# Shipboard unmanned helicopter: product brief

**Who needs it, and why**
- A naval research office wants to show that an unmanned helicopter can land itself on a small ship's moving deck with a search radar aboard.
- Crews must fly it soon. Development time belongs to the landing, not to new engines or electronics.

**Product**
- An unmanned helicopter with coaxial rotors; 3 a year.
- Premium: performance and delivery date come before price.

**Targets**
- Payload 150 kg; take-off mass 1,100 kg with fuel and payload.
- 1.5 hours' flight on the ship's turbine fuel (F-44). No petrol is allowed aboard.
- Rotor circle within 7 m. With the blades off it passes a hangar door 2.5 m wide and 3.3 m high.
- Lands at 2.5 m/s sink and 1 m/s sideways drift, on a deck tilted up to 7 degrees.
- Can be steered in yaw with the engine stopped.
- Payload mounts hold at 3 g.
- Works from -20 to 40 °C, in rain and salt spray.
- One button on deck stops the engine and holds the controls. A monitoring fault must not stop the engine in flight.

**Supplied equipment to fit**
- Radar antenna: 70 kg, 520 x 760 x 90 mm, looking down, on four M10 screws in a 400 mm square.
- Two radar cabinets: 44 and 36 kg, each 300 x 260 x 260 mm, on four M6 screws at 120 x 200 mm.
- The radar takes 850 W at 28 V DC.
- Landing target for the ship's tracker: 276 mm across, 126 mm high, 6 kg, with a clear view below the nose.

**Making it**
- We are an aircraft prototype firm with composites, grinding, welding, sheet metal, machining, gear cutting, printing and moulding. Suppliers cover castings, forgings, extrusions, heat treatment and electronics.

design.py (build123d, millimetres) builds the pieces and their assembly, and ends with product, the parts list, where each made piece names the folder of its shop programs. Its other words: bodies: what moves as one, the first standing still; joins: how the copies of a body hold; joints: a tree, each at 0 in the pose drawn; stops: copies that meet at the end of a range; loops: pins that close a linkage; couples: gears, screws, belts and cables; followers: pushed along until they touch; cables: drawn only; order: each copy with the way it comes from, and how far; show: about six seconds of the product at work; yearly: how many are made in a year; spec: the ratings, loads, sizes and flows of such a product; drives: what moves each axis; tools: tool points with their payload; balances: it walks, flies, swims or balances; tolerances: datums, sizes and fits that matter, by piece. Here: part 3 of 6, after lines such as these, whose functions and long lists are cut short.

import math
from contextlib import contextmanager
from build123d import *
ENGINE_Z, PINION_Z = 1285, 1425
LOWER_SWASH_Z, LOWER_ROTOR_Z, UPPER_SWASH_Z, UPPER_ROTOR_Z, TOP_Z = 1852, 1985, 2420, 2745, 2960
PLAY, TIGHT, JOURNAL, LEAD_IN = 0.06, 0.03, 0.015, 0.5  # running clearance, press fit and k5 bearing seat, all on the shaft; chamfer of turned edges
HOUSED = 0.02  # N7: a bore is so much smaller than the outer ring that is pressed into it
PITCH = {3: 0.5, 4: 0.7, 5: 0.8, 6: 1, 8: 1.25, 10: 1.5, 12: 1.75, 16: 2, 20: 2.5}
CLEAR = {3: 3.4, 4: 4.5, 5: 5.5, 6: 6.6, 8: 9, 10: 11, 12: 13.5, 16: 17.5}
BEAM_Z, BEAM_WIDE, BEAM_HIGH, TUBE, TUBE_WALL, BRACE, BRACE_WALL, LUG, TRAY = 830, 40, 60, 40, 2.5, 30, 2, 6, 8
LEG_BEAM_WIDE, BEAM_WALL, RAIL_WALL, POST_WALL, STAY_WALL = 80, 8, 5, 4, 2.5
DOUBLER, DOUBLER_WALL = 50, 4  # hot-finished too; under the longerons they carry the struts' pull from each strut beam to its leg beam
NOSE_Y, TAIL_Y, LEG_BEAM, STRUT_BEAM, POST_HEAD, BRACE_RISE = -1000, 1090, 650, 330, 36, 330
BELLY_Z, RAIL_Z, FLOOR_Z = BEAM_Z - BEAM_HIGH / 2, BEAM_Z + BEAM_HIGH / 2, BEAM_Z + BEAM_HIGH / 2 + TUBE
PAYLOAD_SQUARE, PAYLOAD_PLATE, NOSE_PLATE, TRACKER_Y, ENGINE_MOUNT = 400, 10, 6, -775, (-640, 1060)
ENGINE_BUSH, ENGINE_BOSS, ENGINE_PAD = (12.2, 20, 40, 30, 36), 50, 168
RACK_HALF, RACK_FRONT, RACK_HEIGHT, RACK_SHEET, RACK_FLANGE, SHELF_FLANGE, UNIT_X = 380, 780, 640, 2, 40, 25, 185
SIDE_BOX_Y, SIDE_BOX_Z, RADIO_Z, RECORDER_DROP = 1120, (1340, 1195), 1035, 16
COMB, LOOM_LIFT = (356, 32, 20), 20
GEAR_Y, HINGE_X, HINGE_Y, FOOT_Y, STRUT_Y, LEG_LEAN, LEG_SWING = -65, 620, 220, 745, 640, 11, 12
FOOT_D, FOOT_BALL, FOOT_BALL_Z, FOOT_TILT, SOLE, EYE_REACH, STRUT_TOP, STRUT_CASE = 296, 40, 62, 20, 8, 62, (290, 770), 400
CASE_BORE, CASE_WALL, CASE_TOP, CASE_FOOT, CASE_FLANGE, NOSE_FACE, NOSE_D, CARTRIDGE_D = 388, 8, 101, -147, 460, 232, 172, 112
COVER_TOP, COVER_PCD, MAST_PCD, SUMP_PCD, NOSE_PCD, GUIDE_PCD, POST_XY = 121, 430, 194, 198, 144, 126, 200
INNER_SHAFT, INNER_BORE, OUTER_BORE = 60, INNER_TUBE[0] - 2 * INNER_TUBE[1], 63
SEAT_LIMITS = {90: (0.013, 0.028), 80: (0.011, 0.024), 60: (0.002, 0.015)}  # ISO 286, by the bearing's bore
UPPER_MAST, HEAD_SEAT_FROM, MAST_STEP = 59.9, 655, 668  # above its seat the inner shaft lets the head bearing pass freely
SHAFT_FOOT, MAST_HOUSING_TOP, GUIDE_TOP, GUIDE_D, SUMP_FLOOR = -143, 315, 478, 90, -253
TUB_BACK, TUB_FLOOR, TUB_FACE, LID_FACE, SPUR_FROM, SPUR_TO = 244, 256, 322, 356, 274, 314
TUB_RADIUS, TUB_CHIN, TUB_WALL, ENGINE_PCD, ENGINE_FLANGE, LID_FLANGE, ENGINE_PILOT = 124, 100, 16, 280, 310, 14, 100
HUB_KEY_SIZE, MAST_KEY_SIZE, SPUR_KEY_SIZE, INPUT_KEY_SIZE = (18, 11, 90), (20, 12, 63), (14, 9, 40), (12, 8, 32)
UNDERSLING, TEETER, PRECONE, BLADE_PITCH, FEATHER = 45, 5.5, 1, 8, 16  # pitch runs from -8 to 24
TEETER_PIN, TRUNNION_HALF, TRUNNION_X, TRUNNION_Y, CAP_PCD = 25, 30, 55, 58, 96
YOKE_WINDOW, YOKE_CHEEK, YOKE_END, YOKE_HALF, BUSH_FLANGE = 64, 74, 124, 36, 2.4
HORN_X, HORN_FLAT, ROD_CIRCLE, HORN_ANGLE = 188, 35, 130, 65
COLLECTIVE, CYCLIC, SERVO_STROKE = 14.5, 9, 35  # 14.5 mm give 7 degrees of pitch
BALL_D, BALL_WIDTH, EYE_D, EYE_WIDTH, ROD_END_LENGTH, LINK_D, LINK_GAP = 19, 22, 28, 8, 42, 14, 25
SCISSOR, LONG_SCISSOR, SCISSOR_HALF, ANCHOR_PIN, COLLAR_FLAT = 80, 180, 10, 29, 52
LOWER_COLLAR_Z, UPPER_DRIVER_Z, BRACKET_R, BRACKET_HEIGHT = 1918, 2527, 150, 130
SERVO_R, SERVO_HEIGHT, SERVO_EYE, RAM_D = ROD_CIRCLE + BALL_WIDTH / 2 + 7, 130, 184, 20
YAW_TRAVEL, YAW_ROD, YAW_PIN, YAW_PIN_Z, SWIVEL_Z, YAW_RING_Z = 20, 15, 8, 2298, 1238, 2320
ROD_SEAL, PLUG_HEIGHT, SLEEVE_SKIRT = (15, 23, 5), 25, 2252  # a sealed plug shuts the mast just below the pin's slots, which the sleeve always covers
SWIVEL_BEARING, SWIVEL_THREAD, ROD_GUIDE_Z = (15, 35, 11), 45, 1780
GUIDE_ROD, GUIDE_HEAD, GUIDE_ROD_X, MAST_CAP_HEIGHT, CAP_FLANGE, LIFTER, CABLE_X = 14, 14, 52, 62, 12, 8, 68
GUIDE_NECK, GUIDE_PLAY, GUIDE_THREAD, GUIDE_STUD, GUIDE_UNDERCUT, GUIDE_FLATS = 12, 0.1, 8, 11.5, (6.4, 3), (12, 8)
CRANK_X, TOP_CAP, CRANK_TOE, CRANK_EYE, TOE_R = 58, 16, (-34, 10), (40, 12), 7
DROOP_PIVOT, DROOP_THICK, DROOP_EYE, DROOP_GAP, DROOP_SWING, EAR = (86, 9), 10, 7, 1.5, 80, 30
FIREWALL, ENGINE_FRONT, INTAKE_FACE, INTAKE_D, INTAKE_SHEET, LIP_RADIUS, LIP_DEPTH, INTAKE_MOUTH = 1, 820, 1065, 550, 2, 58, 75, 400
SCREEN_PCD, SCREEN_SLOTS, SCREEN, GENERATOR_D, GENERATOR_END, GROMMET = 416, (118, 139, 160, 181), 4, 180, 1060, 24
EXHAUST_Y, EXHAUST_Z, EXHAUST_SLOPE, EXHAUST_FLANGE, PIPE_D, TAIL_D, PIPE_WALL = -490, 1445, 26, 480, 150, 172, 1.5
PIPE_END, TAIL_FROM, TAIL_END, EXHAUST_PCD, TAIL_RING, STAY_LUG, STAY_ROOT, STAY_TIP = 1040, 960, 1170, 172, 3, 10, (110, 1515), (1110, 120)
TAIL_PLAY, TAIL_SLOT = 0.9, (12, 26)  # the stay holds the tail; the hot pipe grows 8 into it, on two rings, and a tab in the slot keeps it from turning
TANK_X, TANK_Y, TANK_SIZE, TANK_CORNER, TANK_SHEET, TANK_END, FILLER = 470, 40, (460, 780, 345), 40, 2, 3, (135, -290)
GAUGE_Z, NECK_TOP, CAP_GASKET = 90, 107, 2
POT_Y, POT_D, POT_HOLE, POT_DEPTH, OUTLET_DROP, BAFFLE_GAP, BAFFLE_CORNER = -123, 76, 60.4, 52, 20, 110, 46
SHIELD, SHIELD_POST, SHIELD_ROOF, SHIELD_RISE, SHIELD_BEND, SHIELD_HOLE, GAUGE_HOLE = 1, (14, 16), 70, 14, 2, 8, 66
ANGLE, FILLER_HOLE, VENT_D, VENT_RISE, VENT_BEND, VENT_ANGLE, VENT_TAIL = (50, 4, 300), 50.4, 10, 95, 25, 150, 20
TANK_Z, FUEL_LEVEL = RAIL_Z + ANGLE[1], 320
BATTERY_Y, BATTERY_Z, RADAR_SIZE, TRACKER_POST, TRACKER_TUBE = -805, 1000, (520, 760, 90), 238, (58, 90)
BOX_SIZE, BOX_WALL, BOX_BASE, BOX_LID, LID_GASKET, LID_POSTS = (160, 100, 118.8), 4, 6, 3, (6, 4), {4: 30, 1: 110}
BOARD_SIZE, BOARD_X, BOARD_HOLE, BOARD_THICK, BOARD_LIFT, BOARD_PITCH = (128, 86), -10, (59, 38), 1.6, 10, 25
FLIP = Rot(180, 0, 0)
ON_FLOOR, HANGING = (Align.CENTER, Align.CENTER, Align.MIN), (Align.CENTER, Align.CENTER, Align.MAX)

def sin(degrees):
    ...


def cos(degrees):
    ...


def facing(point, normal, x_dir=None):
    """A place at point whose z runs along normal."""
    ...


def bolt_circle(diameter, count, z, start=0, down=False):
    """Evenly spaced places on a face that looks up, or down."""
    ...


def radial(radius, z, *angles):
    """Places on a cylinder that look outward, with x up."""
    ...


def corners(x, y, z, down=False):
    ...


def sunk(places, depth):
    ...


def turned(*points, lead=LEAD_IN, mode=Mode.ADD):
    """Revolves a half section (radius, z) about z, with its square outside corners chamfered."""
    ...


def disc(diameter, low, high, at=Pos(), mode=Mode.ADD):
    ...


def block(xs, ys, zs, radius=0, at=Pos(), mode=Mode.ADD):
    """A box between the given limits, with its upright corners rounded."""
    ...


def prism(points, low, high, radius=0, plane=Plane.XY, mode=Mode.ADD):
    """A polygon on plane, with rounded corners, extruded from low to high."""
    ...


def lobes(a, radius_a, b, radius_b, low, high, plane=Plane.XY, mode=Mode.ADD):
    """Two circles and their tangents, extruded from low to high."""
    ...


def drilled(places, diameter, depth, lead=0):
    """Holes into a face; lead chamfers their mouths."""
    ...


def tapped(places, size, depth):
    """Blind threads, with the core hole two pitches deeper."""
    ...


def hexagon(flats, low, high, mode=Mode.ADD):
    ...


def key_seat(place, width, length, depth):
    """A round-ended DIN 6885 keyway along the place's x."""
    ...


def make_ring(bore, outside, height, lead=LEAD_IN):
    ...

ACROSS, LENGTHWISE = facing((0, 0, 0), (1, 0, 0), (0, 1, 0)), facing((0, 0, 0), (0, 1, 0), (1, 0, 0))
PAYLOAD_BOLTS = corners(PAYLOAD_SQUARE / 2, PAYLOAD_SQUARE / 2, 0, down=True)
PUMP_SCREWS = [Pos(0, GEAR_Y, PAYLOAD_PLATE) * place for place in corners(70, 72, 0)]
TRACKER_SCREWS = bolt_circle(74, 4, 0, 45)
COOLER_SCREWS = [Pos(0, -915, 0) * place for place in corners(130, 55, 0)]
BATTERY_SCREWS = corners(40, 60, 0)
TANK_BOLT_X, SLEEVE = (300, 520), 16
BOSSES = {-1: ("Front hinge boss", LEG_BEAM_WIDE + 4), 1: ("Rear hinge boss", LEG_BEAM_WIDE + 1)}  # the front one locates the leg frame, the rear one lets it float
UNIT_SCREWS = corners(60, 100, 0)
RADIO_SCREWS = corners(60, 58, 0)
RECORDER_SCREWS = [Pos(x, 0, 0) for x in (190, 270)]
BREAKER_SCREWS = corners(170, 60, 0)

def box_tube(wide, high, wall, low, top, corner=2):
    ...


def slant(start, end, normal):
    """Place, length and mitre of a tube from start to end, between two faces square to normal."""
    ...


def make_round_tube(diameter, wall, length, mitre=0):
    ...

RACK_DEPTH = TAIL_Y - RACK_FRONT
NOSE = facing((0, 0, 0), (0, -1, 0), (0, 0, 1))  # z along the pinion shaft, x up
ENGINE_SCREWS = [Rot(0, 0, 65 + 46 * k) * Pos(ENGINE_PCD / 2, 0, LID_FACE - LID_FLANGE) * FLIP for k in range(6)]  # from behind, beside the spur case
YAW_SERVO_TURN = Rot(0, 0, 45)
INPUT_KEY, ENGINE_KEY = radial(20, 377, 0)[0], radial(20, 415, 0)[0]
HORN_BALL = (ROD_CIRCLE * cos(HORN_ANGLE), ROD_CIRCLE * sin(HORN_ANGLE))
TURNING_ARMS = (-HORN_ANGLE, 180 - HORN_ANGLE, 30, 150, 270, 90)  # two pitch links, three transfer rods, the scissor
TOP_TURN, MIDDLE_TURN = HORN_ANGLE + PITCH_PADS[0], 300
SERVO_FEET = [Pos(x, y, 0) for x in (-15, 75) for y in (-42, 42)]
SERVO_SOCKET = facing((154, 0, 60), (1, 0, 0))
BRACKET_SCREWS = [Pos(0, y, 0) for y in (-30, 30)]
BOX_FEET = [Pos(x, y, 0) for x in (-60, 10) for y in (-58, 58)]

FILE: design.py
def make_scissor_bracket():
    with BuildPart() as bracket:
        with BuildSketch(Plane.YZ) as outline:
            Polygon((-40, 0), (40, 0), (40, 12), (20, 12), (20, BRACKET_HEIGHT), (-20, BRACKET_HEIGHT), (-20, 12), (-40, 12), align=None)
            fillet(outline.vertices().filter_by(lambda v: abs(abs(v.X) - 20) < 1 and v.Y < 20), 4)
            with Locations((0, 58)):
                SlotOverall(76, 20, rotation=90, mode=Mode.SUBTRACT)
        extrude(amount=14, both=True)
        block((-SCISSOR_HALF - 0.05, SCISSOR_HALF + 0.05), (-30, 30), (BRACKET_HEIGHT - 3, BRACKET_HEIGHT), mode=Mode.SUBTRACT)
        tapped([Pos(0, 0, BRACKET_HEIGHT - 3)], 8, 14)
        drilled(sunk(BRACKET_SCREWS, -12), CLEAR[6], 12)
    return bracket.part


def make_servo(feet):
    """Ball screw housing round the ram, brushless motor with brake beside it, belt case and socket."""
    with BuildPart() as servo:
        block((-32, 140), (-33, 33), (0, 100), 16)
        block((-32, 36), (-33, 33), (100, SERVO_HEIGHT), 16)
        disc(64, 100, SERVO_HEIGHT, Pos(104, 0, 0))
        block((36, 104), (-22, 22), (100, SERVO_HEIGHT - 10))
        for z in range(30, 90, 12):  # cooling grooves round the motor
            for side in (1, -1):
                block((60, 120), sorted((side * 30, side * 34)), (z, z + 5), mode=Mode.SUBTRACT)
        xs = [place.position.X for place in feet]
        block((min(xs) - 9, max(xs) + 9), (-50, 50), (0, 7), 8)
        drilled(sunk(feet, -7), CLEAR[6], 7)
        disc(24, -14, 0, SERVO_SOCKET)
    return servo.part


def make_swash_servo():
    with BuildPart() as servo:
        add(make_servo(SERVO_FEET))
        disc(RAM_D + PLAY, 5, SERVO_HEIGHT, mode=Mode.SUBTRACT)
    return servo.part


def make_swash_servo_ram():
    with BuildPart() as ram:
        turned((0, 5 + SERVO_STROKE), (RAM_D / 2, 5 + SERVO_STROKE), (RAM_D / 2, SERVO_EYE + 9), (0, SERVO_EYE + 9))
        block((-12, -7), (-10, 10), (SERVO_EYE - 16, SERVO_EYE + 9), mode=Mode.SUBTRACT)
        drilled([facing((-7, 0, SERVO_EYE), (-1, 0, 0))], 8, 20)
    return ram.part


# ---------------------------------------------------------------- yaw control

YAW_SERVO = Pos(0, 0, PINION_Z + SUMP_FLOOR) * YAW_SERVO_TURN * FLIP
YAW_RAM_TOP = PINION_Z + SUMP_FLOOR - (SWIVEL_Z - 26)  # in the servo's frame
TOP_CAP_Z = UPPER_ROTOR_Z + UNDERSLING + TRUNNION_HALF
CRANK_Z = TOP_CAP_Z + TOP_CAP - 2 + ANCHOR_PIN
SPIKE_Z = CRANK_Z + CRANK_TOE[1] + TOE_R
EAR_X = CRANK_X + CRANK_EYE[0]
CRANK_SWING = 2 * math.degrees(math.atan2(CRANK_TOE[1], -CRANK_TOE[0]))


def make_yaw_servo():
    with BuildPart() as servo:
        add(make_servo(corners(26, 42, 0)))
        disc(RAM_D + PLAY, 0, 70 + YAW_TRAVEL, mode=Mode.SUBTRACT)
    return servo.part


def make_yaw_servo_ram():
    with BuildPart() as ram:
        turned((0, YAW_RAM_TOP - 10), (5, YAW_RAM_TOP - 10), (5, YAW_RAM_TOP), (RAM_D / 2, YAW_RAM_TOP), (RAM_D / 2, 70), (0, 70))
    return ram.part


def make_yaw_rod():
    with BuildPart() as rod:
        disc(YAW_ROD, SWIVEL_Z - 8, SPIKE_Z + 18)
        drilled(radial(YAW_ROD / 2, YAW_PIN_Z, 0), YAW_PIN - TIGHT, YAW_ROD)
    return rod.part


def make_swivel_cup():
    with BuildPart() as cup:
        outer, seat, top = SWIVEL_THREAD / 2, (SWIVEL_BEARING[1] + PLAY / 2) / 2, SWIVEL_BEARING[2] - 0.5
        turned((5, -26), (outer, -26), (outer, top), (seat, top), (seat, 0), (15, 0), (15, -12), (5, -12))
        drilled(radial(outer, -19, 0), 6, 12)  # for a tommy bar
    return cup.part


def make_swivel_cap():
    with BuildPart() as cap:
        bore, face = SWIVEL_THREAD / 2, SWIVEL_BEARING[2]
        turned((bore, -4), (bore + 5, -4), (bore + 5, face + 4), (15, face + 4), (15, face), (bore, face))
    return cap.part


def make_yaw_sleeve():
    """The yaw pin turns it and slides it along the inner shaft."""
    with BuildPart() as sleeve:
        bore, seat, low, skirt = UPPER_MAST / 2 + PLAY, (70 + TIGHT) / 2, YAW_PIN_Z - YAW_RING_Z - 12, SLEEVE_SKIRT - YAW_RING_Z
        turned((bore, skirt), (34, skirt), (34, low), (40, low), (40, -2), (37.5, -2), (37.5, 14), (seat, 14), (seat, 24), (bore, 24))
        drilled(radial(40, YAW_PIN_Z - YAW_RING_Z, 0, 180), YAW_PIN + 0.02, 14)
    return sleeve.part


def make_mast_plug():
    """Bonded into the inner shaft; it holds the yaw rod's seal, level with the slots' lower ends."""
    with BuildPart() as plug:
        rod, seat, outer, floor = YAW_ROD / 2 + 0.1, ROD_SEAL[1] / 2, (INNER_BORE - PLAY) / 2, -ROD_SEAL[2]
        turned((rod, -PLUG_HEIGHT), (outer, -PLUG_HEIGHT), (outer, 0), (seat, 0), (seat, floor), (rod, floor))
    return plug.part


YAW_ANCHOR = MIDDLE_TURN - TURNING_ARMS[5]  # azimuth of the middle scissor on the lower rotor


def make_yaw_ring():
    with BuildPart() as ring:
        seat = (90 - HOUSED) / 2
        turned((seat, 0), (66, 0), (66, 28), (42, 28), (42, 24), (seat, 24))
        tapped(bolt_circle(2 * GUIDE_ROD_X, 2, 0, -YAW_ANCHOR, down=True), GUIDE_THREAD, 14)
        block((COLLAR_FLAT + 10, 90), (-60, 60), (14 - SCISSOR_HALF - 0.05, 14 + SCISSOR_HALF + 0.05), mode=Mode.SUBTRACT)
        drilled(radial(COLLAR_FLAT + 10, 14, 0), 8, 19)
    return ring.part


GUIDE_SHOULDER = LOWER_ROTOR_Z + UNDERSLING + TRUNNION_HALF + MAST_CAP_HEIGHT - YAW_RING_Z


def make_guide_rod():
    """The flap lifter slides on its neck."""
    with BuildPart() as rod:
        bar, neck, stud, core = GUIDE_ROD / 2, (GUIDE_NECK - GUIDE_PLAY) / 2, GUIDE_THREAD / 2, GUIDE_UNDERCUT[0] / 2
        end = [(core, 0), (core, GUIDE_UNDERCUT[1]), (stud, GUIDE_UNDERCUT[1]), (stud, GUIDE_STUD - 1), (stud - 1, GUIDE_STUD), (0, GUIDE_STUD)]
        slide = GUIDE_SHOULDER + LIFTER + YAW_TRAVEL + 1
        turned(*[(radius, GUIDE_SHOULDER - z) for radius, z in end[::-1]], (neck - 0.2, GUIDE_SHOULDER), (neck, GUIDE_SHOULDER + 0.5), (neck, slide), (bar, slide + 4), (bar, 0), *end, lead=0)
    return rod.part


def make_guide_head_blank():
    with BuildPart() as blank:
        land = (GUIDE_HEAD - GUIDE_PLAY) / 2
        turned((0, -2 * YAW_TRAVEL), (land, -2 * YAW_TRAVEL), (land, 0), (0, 0), lead=0.2)
    return blank.part


def make_guide_head():
    """A spanner on its flats tightens both studs of the rod, to 22 N m."""
    with BuildPart() as head:
        add(make_guide_head_blank())
        flats, height = GUIDE_FLATS
        for side in (1, -1):
            block(sorted((side * flats / 2, side * GUIDE_HEAD)), (-GUIDE_HEAD, GUIDE_HEAD), (-height, 0), mode=Mode.SUBTRACT)
        tapped([Pos()], GUIDE_THREAD, 16)
    return head.part


def make_flap_lifter():
    """It lies on the mast cap; the guide rods' heads pick it up as they rise, and it pulls both lower flap cables."""
    with BuildPart() as lifter:
        lobes((0, 0), 44, (CABLE_X - 3, 0), 9, 0, LIFTER)
        lobes((0, 0), 44, (3 - CABLE_X, 0), 9, 0, LIFTER)
        disc(INNER_SHAFT + 8, 0, LIFTER, mode=Mode.SUBTRACT)
        drilled(bolt_circle(2 * GUIDE_ROD_X, 2, LIFTER), GUIDE_NECK, LIFTER)
        drilled(bolt_circle(2 * CABLE_X, 2, LIFTER), 3.5, LIFTER)
    return lifter.part


def make_top_cap():
    """Two ears hold the cable adjusters, two forked ones the droop stops."""
    with BuildPart() as cap:
        with BuildSketch(Plane.XY.offset(2)) as plan:
            Circle(80)
            RectangleRounded(2 * EAR_X + 18, EAR, 9)
            RectangleRounded(EAR, 2 * DROOP_PIVOT[0] + 18, 3)
            fillet(plan.vertices().filter_by(lambda v: abs(math.hypot(v.X, v.Y) - 80) < 0.01), 5.5)
        extrude(amount=TOP_CAP - 2)
        disc(CAP_PCD + 10, 0, 2)
        disc(INNER_BORE - 0.4, -12, 0)
        for side in (1, -1):
            block((side * CRANK_X - SCISSOR_HALF - 0.05, side * CRANK_X + SCISSOR_HALF + 0.05), (-80, 80), (TOP_CAP - 2, TOP_CAP), mode=Mode.SUBTRACT)
            block((-DROOP_THICK / 2 - 0.2, DROOP_THICK / 2 + 0.2), sorted((side * 72, side * 110)), (0, TOP_CAP), 5.1, mode=Mode.SUBTRACT)
            drilled([facing((EAR / 2, side * DROOP_PIVOT[0], DROOP_PIVOT[1]), (1, 0, 0))], 6 - TIGHT, EAR)
        drilled([Pos(0, 0, TOP_CAP)], YAW_ROD + 0.2, TOP_CAP + 12)
        drilled([Pos(0, 0, TOP_CAP)], *ROD_SEAL[1:], LEAD_IN)
        drilled(bolt_circle(2 * CRANK_X, 2, TOP_CAP), 8, TOP_CAP)
        drilled(bolt_circle(2 * EAR_X, 2, TOP_CAP), 6, TOP_CAP)
        drilled(bolt_circle(CAP_PCD, 4, TOP_CAP, 45), CLEAR[5], TOP_CAP)
    return cap.part


def make_droop_stop():
    """Pivot at the origin, x outward: the foot stands over the yoke, and the bob's weight holds the heel up against the cap."""
    with BuildPart() as stop:
        reach, heel = UNDERSLING + TRUNNION_HALF + DROOP_PIVOT[1] - YOKE_HALF - DROOP_GAP, 2 - DROOP_PIVOT[1]
        with BuildSketch() as outline:
            SlotCenterPoint((0, (DROOP_EYE - reach) / 2), (0, 0), 2 * DROOP_EYE)
            with Locations((12, -24)):
                Circle(11)
            with Locations((-20, heel)):
                Rectangle(20, 6, align=(Align.MIN, Align.MAX))
            fillet(outline.vertices().filter_by(lambda v: reach - DROOP_EYE - 0.01 > -v.Y > 1), 2)
        extrude(amount=DROOP_THICK)
        drilled([Pos(0, 0, DROOP_THICK)], 6 + PLAY, DROOP_THICK)
    return stop.part

def make_yaw_crank():
    """Pivot at the origin: the spike presses the toe, the eye pulls the cable, the heel rests on the cap."""
    with BuildPart() as crank:
        half, heel = BALL_WIDTH / 2, (17, 2 - ANCHOR_PIN + 4)
        lobes((0, 0), 9, (CRANK_TOE[0], -1), 5, -half, half)
        lobes((CRANK_TOE[0], -1), 5, CRANK_TOE, TOE_R, -half, half)
        lobes((0, 0), 9, CRANK_EYE, 7, -half, half)
        lobes(CRANK_EYE, 7, (64, 40), 3.5, -half, half)
        lobes((17, 4), 6, heel, 4, -half, half)
        fillet(crank.edges().filter_by(Axis.Z).filter_by(lambda e: e.is_interior), 3)
        drilled([Pos(0, 0, half)], 8.05, 2 * half)
        drilled([Pos(*CRANK_EYE, half)], 5, 2 * half)
    return crank.part


def make_spike():
    with BuildPart() as spike:
        turned((YAW_ROD / 2, 0), (28, 0), (28, 4), (14, 8), (14, 36), (3, TOP_Z - SPIKE_Z), (0, TOP_Z - SPIKE_Z), (0, 25), (7, 25), (7, 21), (YAW_ROD / 2, 21))
    return spike.part


# Ball centres of the links, in each rotor's frame
def horn_ball(level, k):
    return blade_frame(level, k) * handed(level) * facing((*HORN_BALL, 0), (-1, 0, 0))


def arm(ring, z, angle):
    return ring * radial(ROD_CIRCLE, z, angle)[0]


# ---------------------------------------------------------------- engine, intake and exhausts

ENGINE_PLACE = Pos(0, 0, ENGINE_Z) * NOSE
EXHAUSTS = {side: facing((0, EXHAUST_Y, EXHAUST_Z), (side * cos(EXHAUST_SLOPE), 0, -sin(EXHAUST_SLOPE)), (side * sin(EXHAUST_SLOPE), 0, cos(EXHAUST_SLOPE))) for side in (1, -1)}
EXHAUST_SCREWS = bolt_circle(EXHAUST_PCD, 6, EXHAUST_FLANGE + 6, 30)
INTAKE_SCREWS = radial(INTAKE_D / 2, ENGINE_FRONT + 14, *range(30, 360, 60))
SCREEN_SCREWS = bolt_circle(SCREEN_PCD, 8, INTAKE_FACE, 22.5)
GENERATOR_SCREWS = bolt_circle(GENERATOR_D + 22, 4, ENGINE_FRONT + 42)
ENGINE_FEET = [facing((side * ENGINE_PAD, *ENGINE_MOUNT), (side, 0, 0)) for side in (1, -1)]
STAY_LUGS = {side: facing((side * STAY_ROOT[0], EXHAUST_Y - 5, STAY_ROOT[1]), (0, -1, 0)) for side in (1, -1)}
TO_ENGINE = ENGINE_PLACE.inverse()
GENERATOR_LEAD = radial(INTAKE_D / 2, ENGINE_FRONT + 100, 135)[0]
GENERATOR_TERMINAL = GENERATOR_LEAD * Pos(0, 0, (GENERATOR_D - INTAKE_D) / 2 + 14)
ENGINE_PORTS = [Pos(-250, y, 565) * FLIP for y in (-50, 95, 62)]  # fuel, the governor's loom, and 28 V for igniter and governor


def make_engine():
    """Output bell, exhaust collector, turbine case with two burner cans, compressor, inlet ring and accessory case."""
    with BuildPart() as engine:
        face, ring = LID_FACE + FIREWALL, INTAKE_D / 2 - INTAKE_SHEET - 0.2
        turned((47, face - 4), (ENGINE_PILOT / 2 - PLAY, face - 4), (ENGINE_PILOT / 2 - PLAY, face), (ENGINE_FLANGE / 2, face), (ENGINE_FLANGE / 2, face + 16), (66, face + 16), (66, 408), (170, 412), (200, 440), (200, 545), (172, 575),
               (150, 578), (150, 630), (166, 630), (166, 644), (150, 644), (154, 700), (215, 712), (240, 740), (240, 790), (ring, ENGINE_FRONT - 10), (ring, ENGINE_FRONT + 26), (ring - 14, ENGINE_FRONT + 26),
               (190, ENGINE_FRONT), (170, 760), (122, 760), (116, ENGINE_FRONT + 30), (0, ENGINE_FRONT + 30), (0, 700), (25, 700), (25, 689.9), (20 + PLAY, 689.9), (20 + PLAY, 436), (47, 436), lead=0)
        for side in (1, -1):
            with Locations(Pos(-70, side * 180, 650)):
                Cylinder(62, 130)
            stub = TO_ENGINE * EXHAUSTS[side]
            disc(PIPE_D + 6, 130, EXHAUST_FLANGE, stub)
            disc(EXHAUST_PCD + 16, EXHAUST_FLANGE - 14, EXHAUST_FLANGE, stub)
            disc(PIPE_D - 4, 200, EXHAUST_FLANGE, stub, Mode.SUBTRACT)
            drilled([stub * place for place in sunk(EXHAUST_SCREWS, 6)], 6, 14)
            lug = TO_ENGINE * STAY_LUGS[side]
            lobes((0, 0), 13, tuple((lug.inverse().position * 0.35))[:2], 30, -18, 0, Plane(lug))
            drilled([lug], 8, 18)
        block((-285, -140), (-120, 120), (585, 790), 30)
        for place in ENGINE_PORTS:
            disc(22, -20, 0, place)
        disc(50, 0, 2 * ENGINE_FEET[0].position.X, TO_ENGINE * ENGINE_FEET[0] * FLIP)
        drilled([TO_ENGINE * place for place in ENGINE_FEET], 12, 28)
        drilled(sunk(ENGINE_SCREWS, LID_FLANGE + FIREWALL), 10, 16)
        drilled(sunk(INTAKE_SCREWS, INTAKE_SHEET), 6, 14)
        drilled(sunk(GENERATOR_SCREWS, 12), 8, 18)
    return engine.part


def make_engine_shaft():
    with BuildPart() as shaft:
        turned((0, 398), (20 - PLAY / 4, 398), (20 - PLAY / 4, 690), (24, 690), (24, 699.9), (0, 699.9))
        key_seat(ENGINE_KEY, *INPUT_KEY_SIZE[::2], 5)
    return shaft.part


def make_generator():
    with BuildPart() as generator:
        base, body = ENGINE_FRONT + 30, GENERATOR_D / 2
        turned((0, base), (112, base), (112, base + 12), (body, base + 12), (body, GENERATOR_END + 8), (body - 14, GENERATOR_END + 8), (body - 18, GENERATOR_END), (0, GENERATOR_END), lead=1)
        disc(34, -20, 0, GENERATOR_TERMINAL)
        drilled(GENERATOR_SCREWS, CLEAR[8], 12)
        drilled(bolt_circle(108, 10, GENERATOR_END), 20, 15)  # cooling air
        drilled([Pos(0, 0, GENERATOR_END)], 12, 18)
        drilled([Pos(0, 0, GENERATOR_END)], 13, 4)
    return generator.part


def make_generator_band():
    with BuildPart() as band:
        turned((GENERATOR_D / 2 + 0.1, -2), (108, -2), (108, 6), (100, 14), (GENERATOR_D / 2 - 6, 14), (GENERATOR_D / 2 - 6, 3), (GENERATOR_D / 2 + 0.1, 3))
    return band.part


def make_generator_cap():
    with BuildPart() as cap:
        turned((0, -15), (6, -15), (6, 0), (34, 0), (34, 10), (26, 21), (12, 26), (0, 26))
    return cap.part


def make_intake_lip():
    with BuildPart() as lip:
        outer, sheet = INTAKE_D / 2, INTAKE_SHEET
        with BuildSketch(Plane.XZ) as half:
            Polygon((INTAKE_MOUTH / 2, 0), (outer, 0), (outer, LIP_DEPTH), (outer - sheet, LIP_DEPTH), (outer - sheet, sheet), (INTAKE_MOUTH / 2, sheet), align=None)
            fillet(half.vertices().filter_by(lambda v: v.X > outer - 0.1 and v.Y < 1), LIP_RADIUS)
            fillet(half.vertices().filter_by(lambda v: v.X > outer - 5 and abs(v.Y - sheet) < 0.01), LIP_RADIUS - sheet)
        revolve(axis=Axis.Z)
        drilled(bolt_circle(SCREEN_PCD, 8, sheet, 22.5), CLEAR[4], sheet)
    return lip.part


def make_intake_drum():
    with BuildPart() as drum:
        turned((INTAKE_D / 2 - INTAKE_SHEET, ENGINE_FRONT), (INTAKE_D / 2, ENGINE_FRONT), (INTAKE_D / 2, INTAKE_FACE - LIP_DEPTH), (INTAKE_D / 2 - INTAKE_SHEET, INTAKE_FACE - LIP_DEPTH), lead=0)
        drilled(INTAKE_SCREWS, CLEAR[6], 4)
        drilled([GENERATOR_LEAD], GROMMET, 4)
    return drum.part


def make_grommet():
    with BuildPart() as grommet:
        turned((8.2, -6.5), (11.5, -6.5), (14, -3.5), (14, -2.5), (12, -2.5), (12, 0), (16, 0), (16, 2.8), (8.2, 2.8), lead=0)
    return grommet.part


def make_intake_screen():
    with BuildPart() as screen:
        with BuildSketch():
            Circle(SCREEN_PCD / 2 + 8)
            Circle(GENERATOR_D / 2 + 0.5, mode=Mode.SUBTRACT)
            for radius in SCREEN_SLOTS:
                with PolarLocations(0, 8):
                    SlotArc(Edge.make_circle(radius, start_angle=0, end_angle=45 - math.degrees(23 / radius)), 17, mode=Mode.SUBTRACT)
        extrude(amount=SCREEN)
        drilled(bolt_circle(SCREEN_PCD, 8, SCREEN, 22.5), 4, SCREEN)
    return screen.part


def make_firewall():
    with BuildPart() as wall:
        block((-300, 175), (-215, 215), (0, FIREWALL), 60)
        disc(ENGINE_PILOT + 1, 0, FIREWALL, mode=Mode.SUBTRACT)
        drilled([Pos(place.position.X, place.position.Y, FIREWALL) for place in ENGINE_SCREWS], CLEAR[10], FIREWALL)
    return wall.part


def make_exhaust_flange():
    with BuildPart() as flange:
        add(make_ring(PIPE_D + 0.4, EXHAUST_PCD + 18, LUG, 0))
        drilled(bolt_circle(EXHAUST_PCD, 6, LUG, 30), CLEAR[6], LUG)
    return flange.part


def make_tail_ring(tab=False):
    with BuildPart() as ring:
        disc(TAIL_D - 2 * (PIPE_WALL + TAIL_PLAY), 0, TAIL_RING)
        if tab:
            block((-TAIL_D / 2 - 1, 0), (0.5 - TAIL_SLOT[0] / 2, TAIL_SLOT[0] / 2 - 0.5), (0, TAIL_RING), 1)
        disc(PIPE_D + 0.4, 0, TAIL_RING, mode=Mode.SUBTRACT)
    return ring.part


def make_exhaust_tail():
    with BuildPart() as tail:
        add(make_round_tube(TAIL_D, PIPE_WALL, TAIL_END - TAIL_FROM))
        key_seat(radial(TAIL_D / 2, 0, 180)[0], TAIL_SLOT[0], 2 * TAIL_SLOT[1], 2 * PIPE_WALL)
    return tail.part


def make_stay_lug():
    with BuildPart() as lug:
        foot = TAIL_D / 2 - STAY_TIP[1]
        with BuildSketch() as outline:
            Polygon((-34, foot), (34, foot), (12, 13), (-12, 13), align=None)
            fillet(outline.vertices().filter_by(lambda v: v.Y > 0), 10)
        extrude(amount=STAY_LUG)
        drilled([Pos(0, 0, STAY_LUG)], 8, STAY_LUG)
    return lug.part


# ---------------------------------------------------------------- tanks, in sections along y

SHIELD_POSTS = [Pos(x, z, 0) for x in (-170, 170) for z in (50, 295)]
BAFFLES = [facing((0, POT_Y + end * BAFFLE_GAP + TANK_SHEET / 2, 0), (0, -1, 0), (1, 0, 0)) for end in (-1, 1)]
SHIELD_HEIGHT, POT_OUTLET = TANK_SIZE[2] + SHIELD_RISE, radial(POT_D / 2, -OUTLET_DROP, 0)[0]


def tank_section(inset, low, high, mode=Mode.ADD):
    wide, _, tall = TANK_SIZE
    block((inset - wide / 2, wide / 2 - inset), (inset, tall - inset), (low, high), TANK_CORNER - inset, Rot(90, 0, 0), mode)


def make_tank_shell(side):
    with BuildPart() as shell:
        half = TANK_SIZE[1] / 2
        tank_section(0, -half, half)
        tank_section(TANK_SHEET, -half, half, Mode.SUBTRACT)
        drilled([Pos(side * FILLER[0], FILLER[1], TANK_SIZE[2])], FILLER_HOLE, TANK_SHEET)
        drilled([Pos(0, POT_Y, TANK_SHEET)], POT_HOLE, TANK_SHEET)
    return shell.part


def make_tank_end(gauge=False):
    with BuildPart() as end:
        wide, _, tall = TANK_SIZE
        inset = TANK_SHEET + 0.2
        block((inset - wide / 2, wide / 2 - inset), (inset, tall - inset), (0, TANK_END), TANK_CORNER - inset)
        if gauge:
            drilled([Pos(0, GAUGE_Z, TANK_END)], 28.4, TANK_END)
    return end.part


def make_tank_baffle():
    """Fuel and air pass its cut corners."""
    with BuildPart() as baffle:
        wide, _, tall = TANK_SIZE
        inset = TANK_SHEET + 0.1
        block((inset - wide / 2, wide / 2 - inset), (inset, tall - inset), (0, TANK_SHEET))
        chamfer(baffle.edges().filter_by(Axis.Z), BAFFLE_CORNER)
    return baffle.part


def make_tank_pot():
    """The outlet is on +x; water gathers below it, over the drain valve."""
    with BuildPart() as pot:
        outer, spigot, floor = POT_D / 2, POT_HOLE / 2 - 0.2, 12 - POT_DEPTH
        turned((6, -POT_DEPTH), (outer, -POT_DEPTH), (outer, 0), (spigot, 0), (spigot, TANK_SHEET), (outer - 12, TANK_SHEET), (outer - 12, floor), (6, floor))
        drilled([POT_OUTLET], 16, 16)
    return pot.part


def make_shield_post():
    with BuildPart() as post:
        disc(SHIELD_POST[0], 0, SHIELD_POST[1])
        tapped([Pos(0, 0, SHIELD_POST[1])], 6, 12)
    return post.part


def make_heat_shield():
    """y is up; the roof rises along z, toward the tank."""
    with BuildPart() as shield:
        top = SHIELD_HEIGHT
        with BuildSketch(Plane.YZ) as section:
            Polygon((0, 0), (top + SHIELD, 0), (top + SHIELD, SHIELD_ROOF), (top, SHIELD_ROOF), (top, SHIELD), (0, SHIELD), align=None)
            fillet(section.vertices().filter_by(lambda v: v.X > top + SHIELD / 2 and v.Y < SHIELD / 2), SHIELD_BEND + SHIELD)
            fillet(section.vertices().filter_by(lambda v: abs(v.X - top) + abs(v.Y - SHIELD) < 0.01), SHIELD_BEND)
        extrude(amount=TANK_SIZE[0] / 2, both=True)
        drilled(sunk(SHIELD_POSTS, -SHIELD), SHIELD_HOLE, SHIELD)  # wide, so that the hot sheet can grow
        drilled([Pos(0, GAUGE_Z, SHIELD)], GAUGE_HOLE, SHIELD)
    return shield.part


def make_fuel():
    with BuildPart() as fuel:
        half = TANK_SIZE[1] / 2 - TANK_END - 3
        tank_section(TANK_SHEET, -half, half)
        split(bisect_by=Plane.XY.offset(FUEL_LEVEL), keep=Keep.BOTTOM)
        add([place * make_tank_baffle() for place in BAFFLES], mode=Mode.SUBTRACT)
    return fuel.part


def make_tank_boss():
    with BuildPart() as boss:
        turned((8, -TANK_END), (14, -TANK_END), (14, 0), (20, 0), (20, 12), (8, 12))
    return boss.part


def make_tank_angle():
    with BuildPart() as angle:
        leg, wall, length = ANGLE
        prism([(0, 0), (leg, 0), (leg, wall), (wall, wall), (wall, leg), (0, leg)], -length / 2, length / 2)
        drilled([facing((wall, TANK_Z - BEAM_Z, x - sum(TANK_BOLT_X) / 2), (1, 0, 0)) for x in TANK_BOLT_X], CLEAR[8], wall)
    return angle.part


def make_filler_neck():
    with BuildPart() as neck:
        turned((21, -TANK_SHEET), (25, -TANK_SHEET), (25, 0), (36, 0), (36, 4), (28, 8), (28, NECK_TOP), (21, NECK_TOP))
    return neck.part


def make_filler_cap():
    with BuildPart() as cap:
        turned((28, -18), (44, -18), (46, -8), (46, 22), (34, 34), (5.05, 34), (5.05, 0), (28, 0))
    return cap.part


def make_vent_pipe():
    with BuildPart() as vent:
        with BuildLine(Plane.XZ):
            rise = Line((0, 0), (0, VENT_RISE))
            bend = JernArc(rise @ 1, rise % 1, VENT_BEND, -VENT_ANGLE)
            Line(bend @ 1, bend @ 1 + (bend % 1) * VENT_TAIL)
        with BuildSketch():
            Circle(VENT_D / 2)
            Circle(VENT_D / 2 - 1, mode=Mode.SUBTRACT)
        sweep()
    return vent.part


def make_fuel_gauge():
    with BuildPart() as gauge:
        turned((0, -12), (8, -12), (8, 0), (24, 0), (30, 6), (30, 22), (25, 22), (25, 19), (0, 19))
    return gauge.part


# ---------------------------------------------------------------- equipment

BOARD_POSTS = [Pos(BOARD_X, 0, 0) * place for place in corners(*BOARD_HOLE, 0)]
BOX_PORTS = [facing((BOX_SIZE[0] / 2, y, BOX_BASE + z), (1, 0, 0)) for z in (25, 60, 95) for y in (-22, 22)]
UNIT_PORTS = [facing((x, 160, 60), (0, 1, 0)) for x in range(-100, 101, 50)]
COMPUTER_PORTS = UNIT_PORTS + [facing((x, 160, 130), (0, 1, 0)) for x in (-100, 100)]
RADIO_DATA, BREAKER_DATA = facing((104, 0, 74), (1, 0, 0)), Pos(0, 65, 150)
BREAKER_PORTS = [facing((x, -120, z), (0, -1, 0)) for z in (35, 95) for x in (-120, -40, 40, 120)]
PUMP_PORTS = [*(facing((side * 105, -38, 35), (side, 0, 0)) for side in (1, -1)), facing((45, -45, 110), (0, -1, 0))]
COOLER_PORTS = [facing((x, -808, 150), (0, 1, 0)) for x in (-126, -50, -15, 20, 90, 130)] + [facing((90, -808, 176), (0, 1, 0))]  # supply, two returns, four feeds
BATTERY_PORT, RADAR_PORT = facing((89, 40, 200), (1, 0, 0)), facing((0, RADAR_SIZE[1] / 2 + 30, -RADAR_SIZE[2] / 2), (0, 1, 0))
BATTERY_EARTH = Pos(0, 0, -80) * BATTERY_PORT  # the negative terminal


def make_box_base():
    with BuildPart() as base:
        block((-BOX_SIZE[0] / 2 - 5, BOX_SIZE[0] / 2 + 5), (-66, 66), (0, BOX_BASE), 10)
        drilled(sunk(BOX_FEET, -BOX_BASE), CLEAR[6], BOX_BASE)
        drilled(sunk(BOARD_POSTS, -BOX_BASE), 3, BOX_BASE)
    return base.part


def make_box_wall():
    with BuildPart() as wall:
        box_tube(*BOX_SIZE[:2], BOX_WALL, BOX_BASE, BOX_BASE + BOX_SIZE[2])
        drilled(BOX_PORTS, 20, BOX_WALL)
    return wall.part


def make_box_lid(button=False):
    with BuildPart() as lid:
        block((-BOX_SIZE[0] / 2, BOX_SIZE[0] / 2), (-BOX_SIZE[1] / 2, BOX_SIZE[1] / 2), (0, BOX_LID), 2 * BOX_WALL)
        drilled(sunk(BOARD_POSTS, -BOX_LID), CLEAR[3], BOX_LID)
        if button:
            drilled([Pos(0, 0, BOX_LID)], 22.3, BOX_LID)
    return lid.part


def make_lid_gasket():
    with BuildPart() as gasket:
        (x, y, _), (wide, thick) = BOX_SIZE, LID_GASKET
        block((-x / 2, x / 2), (-y / 2, y / 2), (0, thick), 2 * BOX_WALL)
        block((wide - x / 2, x / 2 - wide), (wide - y / 2, y / 2 - wide), (0, thick), 2 * BOX_WALL - wide, mode=Mode.SUBTRACT)
    return gasket.part


def make_board():
    with BuildPart() as board:
        block((-BOARD_SIZE[0] / 2, BOARD_SIZE[0] / 2), (-BOARD_SIZE[1] / 2, BOARD_SIZE[1] / 2), (0, BOARD_THICK), 3)
        drilled(corners(*BOARD_HOLE, BOARD_THICK), 3.2, BOARD_THICK)
    return board.part


def make_standoff(length):
    with BuildPart() as standoff:
        hexagon(5.5, 0, length)
        disc(3, -6, 0)
        drilled([Pos(0, 0, length)], 3, 7)
    return standoff.part


def make_stop_button():
    with BuildPart() as button:
        turned((0, -42), (11, -42), (11, 0), (15, 0), (15, 8), (11, 10), (11, 18), (20, 20), (20, 27), (13, 32), (0, 33))
    return button.part


def make_connector():
    """Panel socket with its keyed plug and backshell."""
    with BuildPart() as connector:
        turned((0, -8), (10, -8), (10, 0), (12.5, 0), (12.5, 20), (9, 24), (9, 36), (0, 36))
        hexagon(27, 0, 4)
    return connector.part


def make_rack_unit(height, ports=UNIT_PORTS):
    """A ribbed case with its sockets at the back."""
    with BuildPart() as unit:
        block((-150, 150), (-130, 130), (0, height), 10)
        for x in range(-120, 121, 24):
            block((x - 5, x + 5), (-130, -124), (30, height - 20), mode=Mode.SUBTRACT)
        for place in ports:
            disc(26, -30, 0, place)
        drilled([place * FLIP for place in UNIT_SCREWS], 6, 14)
    return unit.part


def make_flanged_unit(size, screws):
    """A case on a foot plate, with a socket at each end."""
    with BuildPart() as unit:
        x, y, z = size
        block((-x / 2, x / 2), (-y / 2, y / 2), (0, z), 12)
        reach = screws[-1].position
        block((-reach.X - 10, reach.X + 10), (-reach.Y - 9, reach.Y + 9), (0, 6), 8)
        drilled(sunk(screws, -6), CLEAR[6], 6)
        for side in (1, -1):
            disc(24, 0, 24, facing((side * x / 2, 0, z / 2), (side, 0, 0)))
    return unit.part


def make_radio():
    with BuildPart() as radio:
        add(make_flanged_unit((160, 96, 90), RADIO_SCREWS))
        disc(16, -24, 0, RADIO_DATA)
    return radio.part


def make_fuel_pump():
    with BuildPart() as pump:
        add(make_flanged_unit((170, 116, 70), corners(70, 72, 0)))
        disc(70, 70, 160, Pos(-40, 0, 0))  # filter bowl
        disc(50, 70, 130, Pos(45, 0, 0))  # valve coil
        for place in PUMP_PORTS:
            disc(17, -24, 0, place)
    return pump.part


def make_breaker_unit():
    with BuildPart() as unit:
        block((-160, 160), (-90, 90), (0, 130), 12)
        block((-182, 182), (-75, 75), (0, 6), 8)
        drilled(sunk(BREAKER_SCREWS, -6), CLEAR[6], 6)
        for place in BREAKER_PORTS:
            disc(30, -30, 0, place)
        disc(20, -20, 0, BREAKER_DATA)
        with Locations((0, 0, 130)), GridLocations(36, 50, 8, 2):
            Cylinder(6, 14, align=ON_FLOOR)
    return unit.part


def make_battery():
    """z runs outboard from its plate, y up."""
    with BuildPart() as battery:
        block((-65, 65), (-175, 100), (24, 284), 8)
        block((-68, 68), (100, 140), (21, 287), 8)
        block((-150, 85), (50, 258), (-66, -62), 12, ACROSS, Mode.SUBTRACT)  # a sunk panel in the front
        for place in BATTERY_SCREWS:
            disc(26, 0, 24, place)
        for place in (BATTERY_PORT, BATTERY_EARTH):
            disc(30, -24, 0, place)
        drilled([place * FLIP for place in BATTERY_SCREWS], 8, 18)
    return battery.part


def make_oil_cooler():
    with BuildPart() as cooler:
        block((-165, 165), (-990, -830), (0, 195), 12)
        for z in range(20, 120, 14):
            block((-145, 145), (-990, -982), (z, z + 7), mode=Mode.SUBTRACT)
        for place in COOLER_PORTS:
            disc(20, -22, 0, place)
        drilled([facing((0, -990, 155), (0, -1, 0))], 16, 14)
        drilled([place * FLIP for place in COOLER_SCREWS], 8, 16)
    return cooler.part


def make_radar():
    with BuildPart() as radar:
        x, y, z = RADAR_SIZE
        block((-x / 2, x / 2), (-y / 2, y / 2), (-z, 0), 30)
        fillet(radar.edges().group_by(Axis.Z)[0], 14)
        drilled(sunk(PAYLOAD_BOLTS, -z), 22, z - 20)
        drilled(sunk(PAYLOAD_BOLTS, -20), CLEAR[10], 20)
        disc(26, -30, 0, RADAR_PORT)
    return radar.part


def make_recorder():
    """Hangs on the front flange of the rack's top; y from that face, z from its screws."""
    with BuildPart() as recorder:
        block((160, 295), (-85, 0), (-115, -25), 14)
        block((175, 285), (-12, 0), (-25, 12))
        drilled([place * facing((0, 0, 0), (0, 1, 0)) for place in RECORDER_SCREWS], 6, 12)
    return recorder.part


def make_aerial(diameter, height):
    with BuildPart() as aerial:
        turned((0, 0), (diameter / 2, 0), (diameter / 2, 20), (diameter / 4, 44), (diameter / 8, height), (0, height))
        drilled([FLIP], 8, 14)
    return aerial.part


def make_tracker_post():
    with BuildPart() as post:
        add(make_ring(*TRACKER_TUBE, TRACKER_POST, 0))
        tapped(sunk(TRACKER_SCREWS, -TRACKER_POST) + [place * FLIP for place in TRACKER_SCREWS], 6, 15)
    return post.part


def make_tracker_head():
    with BuildPart() as head:
        turned((0, 0), (138, 0), (138, -42), (120, -54), (76, -58), (76, -108), (58, -126), (0, -126), lead=3)
        drilled([place * Pos(0, 0, -126) * FLIP for place in TRACKER_SCREWS], 12, 116)
        drilled(TRACKER_SCREWS, CLEAR[6], 10)
    return head.part


# ---------------------------------------------------------------- places, bodies, joins and order of assembly

PLACES, BODIES, JOINS, STANDARD = {}, {"airframe": []}, [], {}
JOINTS, LOOPS, COUPLES, FOLLOWERS, STOPS, DRIVES, CABLES = [], [], [], [], [], [], []
ORDER = []
BENCHES = [ORDER]
UP, DOWN, FORE, AFT = (0, 0, 1), (0, 0, -1), (0, -1, 0), (0, 1, 0)
LOCKED = ", thread lock"  # on every screw that has no lock nut; cap screws are of class 12.9, bolts and button screws of 10.9
WIRED = ", safety wire"  # where it is too hot for thread lock
NORMS = {"Cap screw": "ISO4762", "Bolt": "ISO4017", "Button screw": "ISO7380", "Set screw": "ISO4026", "Lock nut": "ISO7040", "Jam nut": "ISO4035", "Dowel": "ISO2338"}


def spot(place, *point):
    return [round(v, 4) for v in (place * Pos(*point)).position]


def way(place, *direction):
    return [round(v, 6) for v in ((place * Pos(*(direction or UP))).position - place.position).normalized()]


def copy(piece, place, body="airframe", **joins):
    """One copy on a body; joins name how it is fixed to earlier copies."""
    PLACES.setdefault(piece, []).append(place)
    name = f"{piece}-{len(PLACES[piece])}"
    BODIES.setdefault(body, []).append(name)
    for kind, others in joins.items():
        JOINS.extend([name, other, kind] for other in ([others] if isinstance(others, str) else others))
    for title, norm in NORMS.items():
        if piece.startswith(title + " "):
            STANDARD[piece] = {"bought": f"{norm} {piece.removeprefix(title).split(',')[0].strip()}"}
    return name


def put(names, direction, travel):
    BENCHES[-1].append({"put": list(names), "from": list(direction), "travel": travel})


def fit(piece, place, body="airframe", travel=100, come=UP, **joins):
    """One copy, put in from the direction come of its own frame."""
    name = copy(piece, place, body, **joins)
    put([name], way(place, *come), travel)
    return name


def steer(names, *moves):
    """Put in along several straight moves, which are listed from the place outward."""
    BENCHES[-1].append({"put": list(names), "path": [[round(v, 3) for v in move] for move in moves]})


def fasten(piece, places, body="airframe", travel=0, sideways=0, **joins):
    """Screws, nuts or pins, each put in along its own axis; where there is no room behind it, first along its x."""
    piece += LOCKED if "screw" in piece else ""
    travel = travel or (int(piece.split(",")[0].split("x")[-1]) + 2 if "x" in piece else 45)
    steps = {}
    if sideways:
        for place in places:
            steer([copy(piece, place, body, **joins)], Vector(way(place)) * travel, Vector(way(place, 1, 0, 0)) * sideways)
        return []
    for place in places:
        steps.setdefault(tuple(way(place)), []).append(copy(piece, place, body, **joins))
    for direction, names in steps.items():
        put(names, direction, travel)
    return [name for names in steps.values() for name in names]


def bearing(title, place, inner, outer, travel, come=UP):
    """Both rings; inner and outer are each a body and the copy that the ring is pressed on, if any."""
    names = [copy(f"{title} {ring} ring", place, body, **({"press": seat} if seat else {})) for ring, (body, seat) in (("inner", inner), ("outer", outer))]
    put(names, way(place, *come), travel)
    return names


@contextmanager
def aside(name, direction, travel, then=None):
    """A group that is built on the bench and then put in."""
    BENCHES.append([])
    yield
    steps = BENCHES.pop()
    BENCHES[-1].append({"group": name, "steps": steps})
    if then:
        steer(["@" + name], Vector(direction) * travel, then)
    else:
        put(["@" + name], direction, travel)


def joint(moves, kind, on, place, axis=UP, **words):
    JOINTS.append({"name": moves, "type": kind, "on": on, "moves": moves, "at": spot(place, 0, 0, 0), "axis": way(place, *axis), **words})


def loop(first, second, place, axis=UP, **words):
    LOOPS.append({"between": [first, second], "at": spot(place, 0, 0, 0), "axis": way(place, *axis), **words})


def placed(piece, shape):
    return [place * shape for place in PLACES[piece]]


def made(material, finish, **words):
    return {"material": material, "finish": finish, **words}


def bought(title, material, finish, grams=None, **words):
    return {"bought": title, "material": material, "finish": finish, **({"grams": grams} if grams else {}), **words}


def thread(male, size, pitch, start, end):
    return {"male": male, "d": size, "pitch": pitch, "from": list(start), "to": list(end)}


def axial(male, size, pitch, low, high):
    return [thread(male, size, pitch, (0, 0, low), (0, 0, high))]


def sockets(places, size, depth):
    """The tapped holes of a bought unit."""
    return [thread(False, size, PITCH[size], spot(place, 0, 0, 0), spot(place, 0, 0, -depth)) for place in places]


def shank_bolt(size, length, grip):
    return bought(f"close-tolerance hexagon bolt M{size} x {length}, plain shank of {grip - 2}, class 10.9", "steel", "zinc steel", threads=axial(True, size, PITCH[size], -length, 2 - grip))


def o_ring(bore, cord):
    return bought(f"O-ring {bore} x {cord}, FKM", "rubber FKM", "black rubber")


def race(title, grams):
    return bought(title, "bearing steel", "ground steel", grams)


def ring_seat(diameter, z):
    """A ground seat's ISO 286 limits, counted from the size as drawn."""
    bore = round(diameter)
    return {"at": [diameter / 2, 0, z], "size": [round(bore + limit - diameter, 3) for limit in SEAT_LIMITS[bore]], "ra": 0.4}


AL, AL_HARD, AL_SHEET, AL_CAST = "aluminium 6061-T6", "aluminium 7075-T6", "aluminium 5052-H32", "aluminium A356"
STEEL, SHAFT_STEEL, GEAR_STEEL, STAINLESS = "structural steel S355", "alloy steel 42CrMo4", "case-hardening steel 16MnCr5", "stainless steel 304"
BLACK, OLIVE, GREEN, GREY = "#1f1f1d paint", "#2e3128 paint", "#1d3532 paint", "#55534e paint"
RED, ORANGE, CREAM = "#bb3a24 paint", "#cc4f26 paint", "#d9d4bd paint"
ANODISED, OILED = "black anodised", "blackened steel"


# Frame
OLEO = "oleo strut cartridge M50 x 1.5, stroke 120, 10 kN, with wiper, rebound stop and weight-on-feet switch"
DAMPER = "tension damper strut, stroke 65, 15 kN, gas preloaded to 6 kN, with spherical eyes, wiper and end stops"
BUSH = "bonded rubber bush 12 x 40 x 30/36, 600 N/mm"
SIDES = {"port": 1, "starboard": -1}
POST_LENGTH = PINION_Z + CASE_TOP - POST_HEAD - FLOOR_Z
DOUBLER_LENGTH = STRUT_Y - HINGE_Y - (LEG_BEAM_WIDE + BEAM_WIDE) / 2
BRACE_PLACE, BRACE_LENGTH, BRACE_MITRE = slant((TUBE / 2 - POST_XY, POST_XY, FLOOR_Z + 35), (POST_XY - TUBE / 2, POST_XY, FLOOR_Z + 35 + BRACE_RISE), (1, 0, 0))
RACK = Pos(0, RACK_FRONT + RACK_DEPTH / 2, FLOOR_Z)
SIDE_TRAY = facing((RACK_HALF, SIDE_BOX_Y, 0), (1, 0, 0), AFT)
BATTERY_PLATE = facing((POST_XY + TUBE / 2, BATTERY_Y, BATTERY_Z), (1, 0, 0), AFT)
STAYS, BUSH_INSET = {}, (ENGINE_BUSH[4] - ENGINE_BUSH[3]) / 2
leg_beams = [fit("Leg beam", Pos(0, GEAR_Y + end * HINGE_Y, BEAM_Z) * ACROSS) for end in (-1, 1)]
strut_beams = [fit("Strut beam", Pos(0, GEAR_Y + end * STRUT_Y, BEAM_Z) * ACROSS) for end in (-1, 1)]
rails, posts, bosses, engine_bosses = {}, {}, {}, []
for side in (1, -1):
    for end, leg_beam, strut_beam in zip((-1, 1), leg_beams, strut_beams):
        boss, length = BOSSES[end]
        bosses[side, end] = fit(boss, Pos(side * HINGE_X, GEAR_Y + end * HINGE_Y - length / 2, BEAM_Z) * LENGTHWISE, weld=leg_beam)
        for x in TANK_BOLT_X:
            fit("Beam sleeve", Pos(side * x, GEAR_Y + end * HINGE_Y - LEG_BEAM_WIDE / 2, BEAM_Z) * LENGTHWISE, weld=leg_beam)
        for face in (1, -1):
            fit("Strut lug", facing((side * STRUT_TOP[0], GEAR_Y + end * STRUT_Y + face * BEAM_WIDE / 2, STRUT_TOP[1]), (0, face, 0), (-face, 0, 0)), travel=20, weld=strut_beam)
    rails[side] = fit("Longeron", Pos(side * POST_XY, NOSE_Y, RAIL_Z + TUBE / 2) * LENGTHWISE, come=(0, -1, 0), weld=leg_beams + strut_beams)
    for end, leg_beam, strut_beam in zip((-1, 1), leg_beams, strut_beams):
        root = facing((side * POST_XY, GEAR_Y + end * (HINGE_Y + LEG_BEAM_WIDE / 2), RAIL_Z - DOUBLER / 2), (0, end, 0), DOWN)
        fit("Longeron doubler", root, come=(1, 0, 0), weld=[rails[side], leg_beam, strut_beam])
    lug = fit("Engine lug", facing((side * (POST_XY - TUBE / 2), *ENGINE_MOUNT), (-side, 0, 0), (0, -side, 0)), travel=20, weld=rails[side])
    engine_bosses.append(fit("Engine boss", facing((side * (ENGINE_PAD + BUSH_INSET), *ENGINE_MOUNT), (side, 0, 0)), travel=40, weld=lug))
    for end in (-1, 1):
        posts[side, end] = fit("Pylon post", Pos(side * POST_XY, end * POST_XY, FLOOR_Z), weld=rails[side])
        fit("Post head", Pos(side * POST_XY, end * POST_XY, FLOOR_Z + POST_LENGTH), weld=posts[side, end])

for angle, pair in ((0, ((-1, 1), (1, 1))), (90, ((-1, -1), (-1, 1))), (180, ((1, -1), (-1, -1))), (270, ((1, 1), (1, -1)))):
    fit("Pylon brace", Rot(0, 0, angle) * BRACE_PLACE, travel=50, come=AFT, weld=[posts[corner] for corner in pair])
hangers = [fit("Nose hanger", Pos(side * POST_XY, NOSE_Y + 40, BELLY_Z), come=DOWN, weld=rails[side]) for side in (1, -1)]
fit("Nose plate", Pos(0, 0, BELLY_Z - NOSE_PLATE), come=DOWN, weld=hangers + strut_beams[:1])
fit("Payload plate", Pos(0, 0, BELLY_Z - PAYLOAD_PLATE), come=DOWN, weld=leg_beams)
fit("Battery plate", BATTERY_PLATE, travel=20, weld=rails[1])
BREAKERS = Pos(0, RACK_FRONT - 125, FLOOR_Z + TRAY)
fit("Breaker plate", BREAKERS * Pos(0, 0, -TRAY), weld=list(rails.values()))
rack_floor = fit("Rack floor", RACK * Rot(0, 0, 90), weld=list(rails.values()))
rack_sides = {side: fit("Rack side", RACK * facing((side * RACK_HALF, 0, RACK_HEIGHT / 2), (-side, 0, 0), AFT), come=DOWN, weld=rack_floor) for side in (1, -1)}
fit("Rack shelf", RACK * Pos(0, 0, RACK_HEIGHT / 2) * Rot(0, 0, 90) * FLIP, travel=400, come=DOWN, weld=list(rack_sides.values()))
fit("Rack top", RACK * Pos(0, 0, RACK_HEIGHT) * Rot(0, 0, 90) * FLIP, come=DOWN, weld=list(rack_sides.values()))
fit("Side tray", SIDE_TRAY, travel=20, weld=rack_sides[1])
for side in (1, -1):
    for piece, diameter, low, high in (("Rack stay", 28, 1465, 1515), ("Rack diagonal", 22, 1415, 1330)):
        place, length, mitre = slant((side * POST_XY, POST_XY + TUBE / 2, low), (side * (RACK_HALF - RACK_FLANGE / 2), RACK_FRONT, high), AFT)
        STAYS[piece] = (diameter, STAY_WALL, length, mitre)
        put([copy(piece, place, weld=[posts[side, 1], rack_sides[side]])], (side, 0, 0), 80)
for y, beam in ((-HINGE_Y, leg_beams[0]), (HINGE_Y, leg_beams[1]), (STRUT_Y, strut_beams[1])):
    fit("Loom comb", Pos(0, GEAR_Y + y + COMB[2] / 2, RAIL_Z) * Rot(90, 0, 0), travel=60, glue=beam)

PAYLOAD, PUMP = Pos(0, 0, BELLY_Z - PAYLOAD_PLATE), Pos(0, GEAR_Y, BELLY_Z)
fit("Fuel pump and valve", PUMP, travel=800)
fasten("Cap screw M6x14", [PAYLOAD * place for place in sunk(PUMP_SCREWS, -6)])
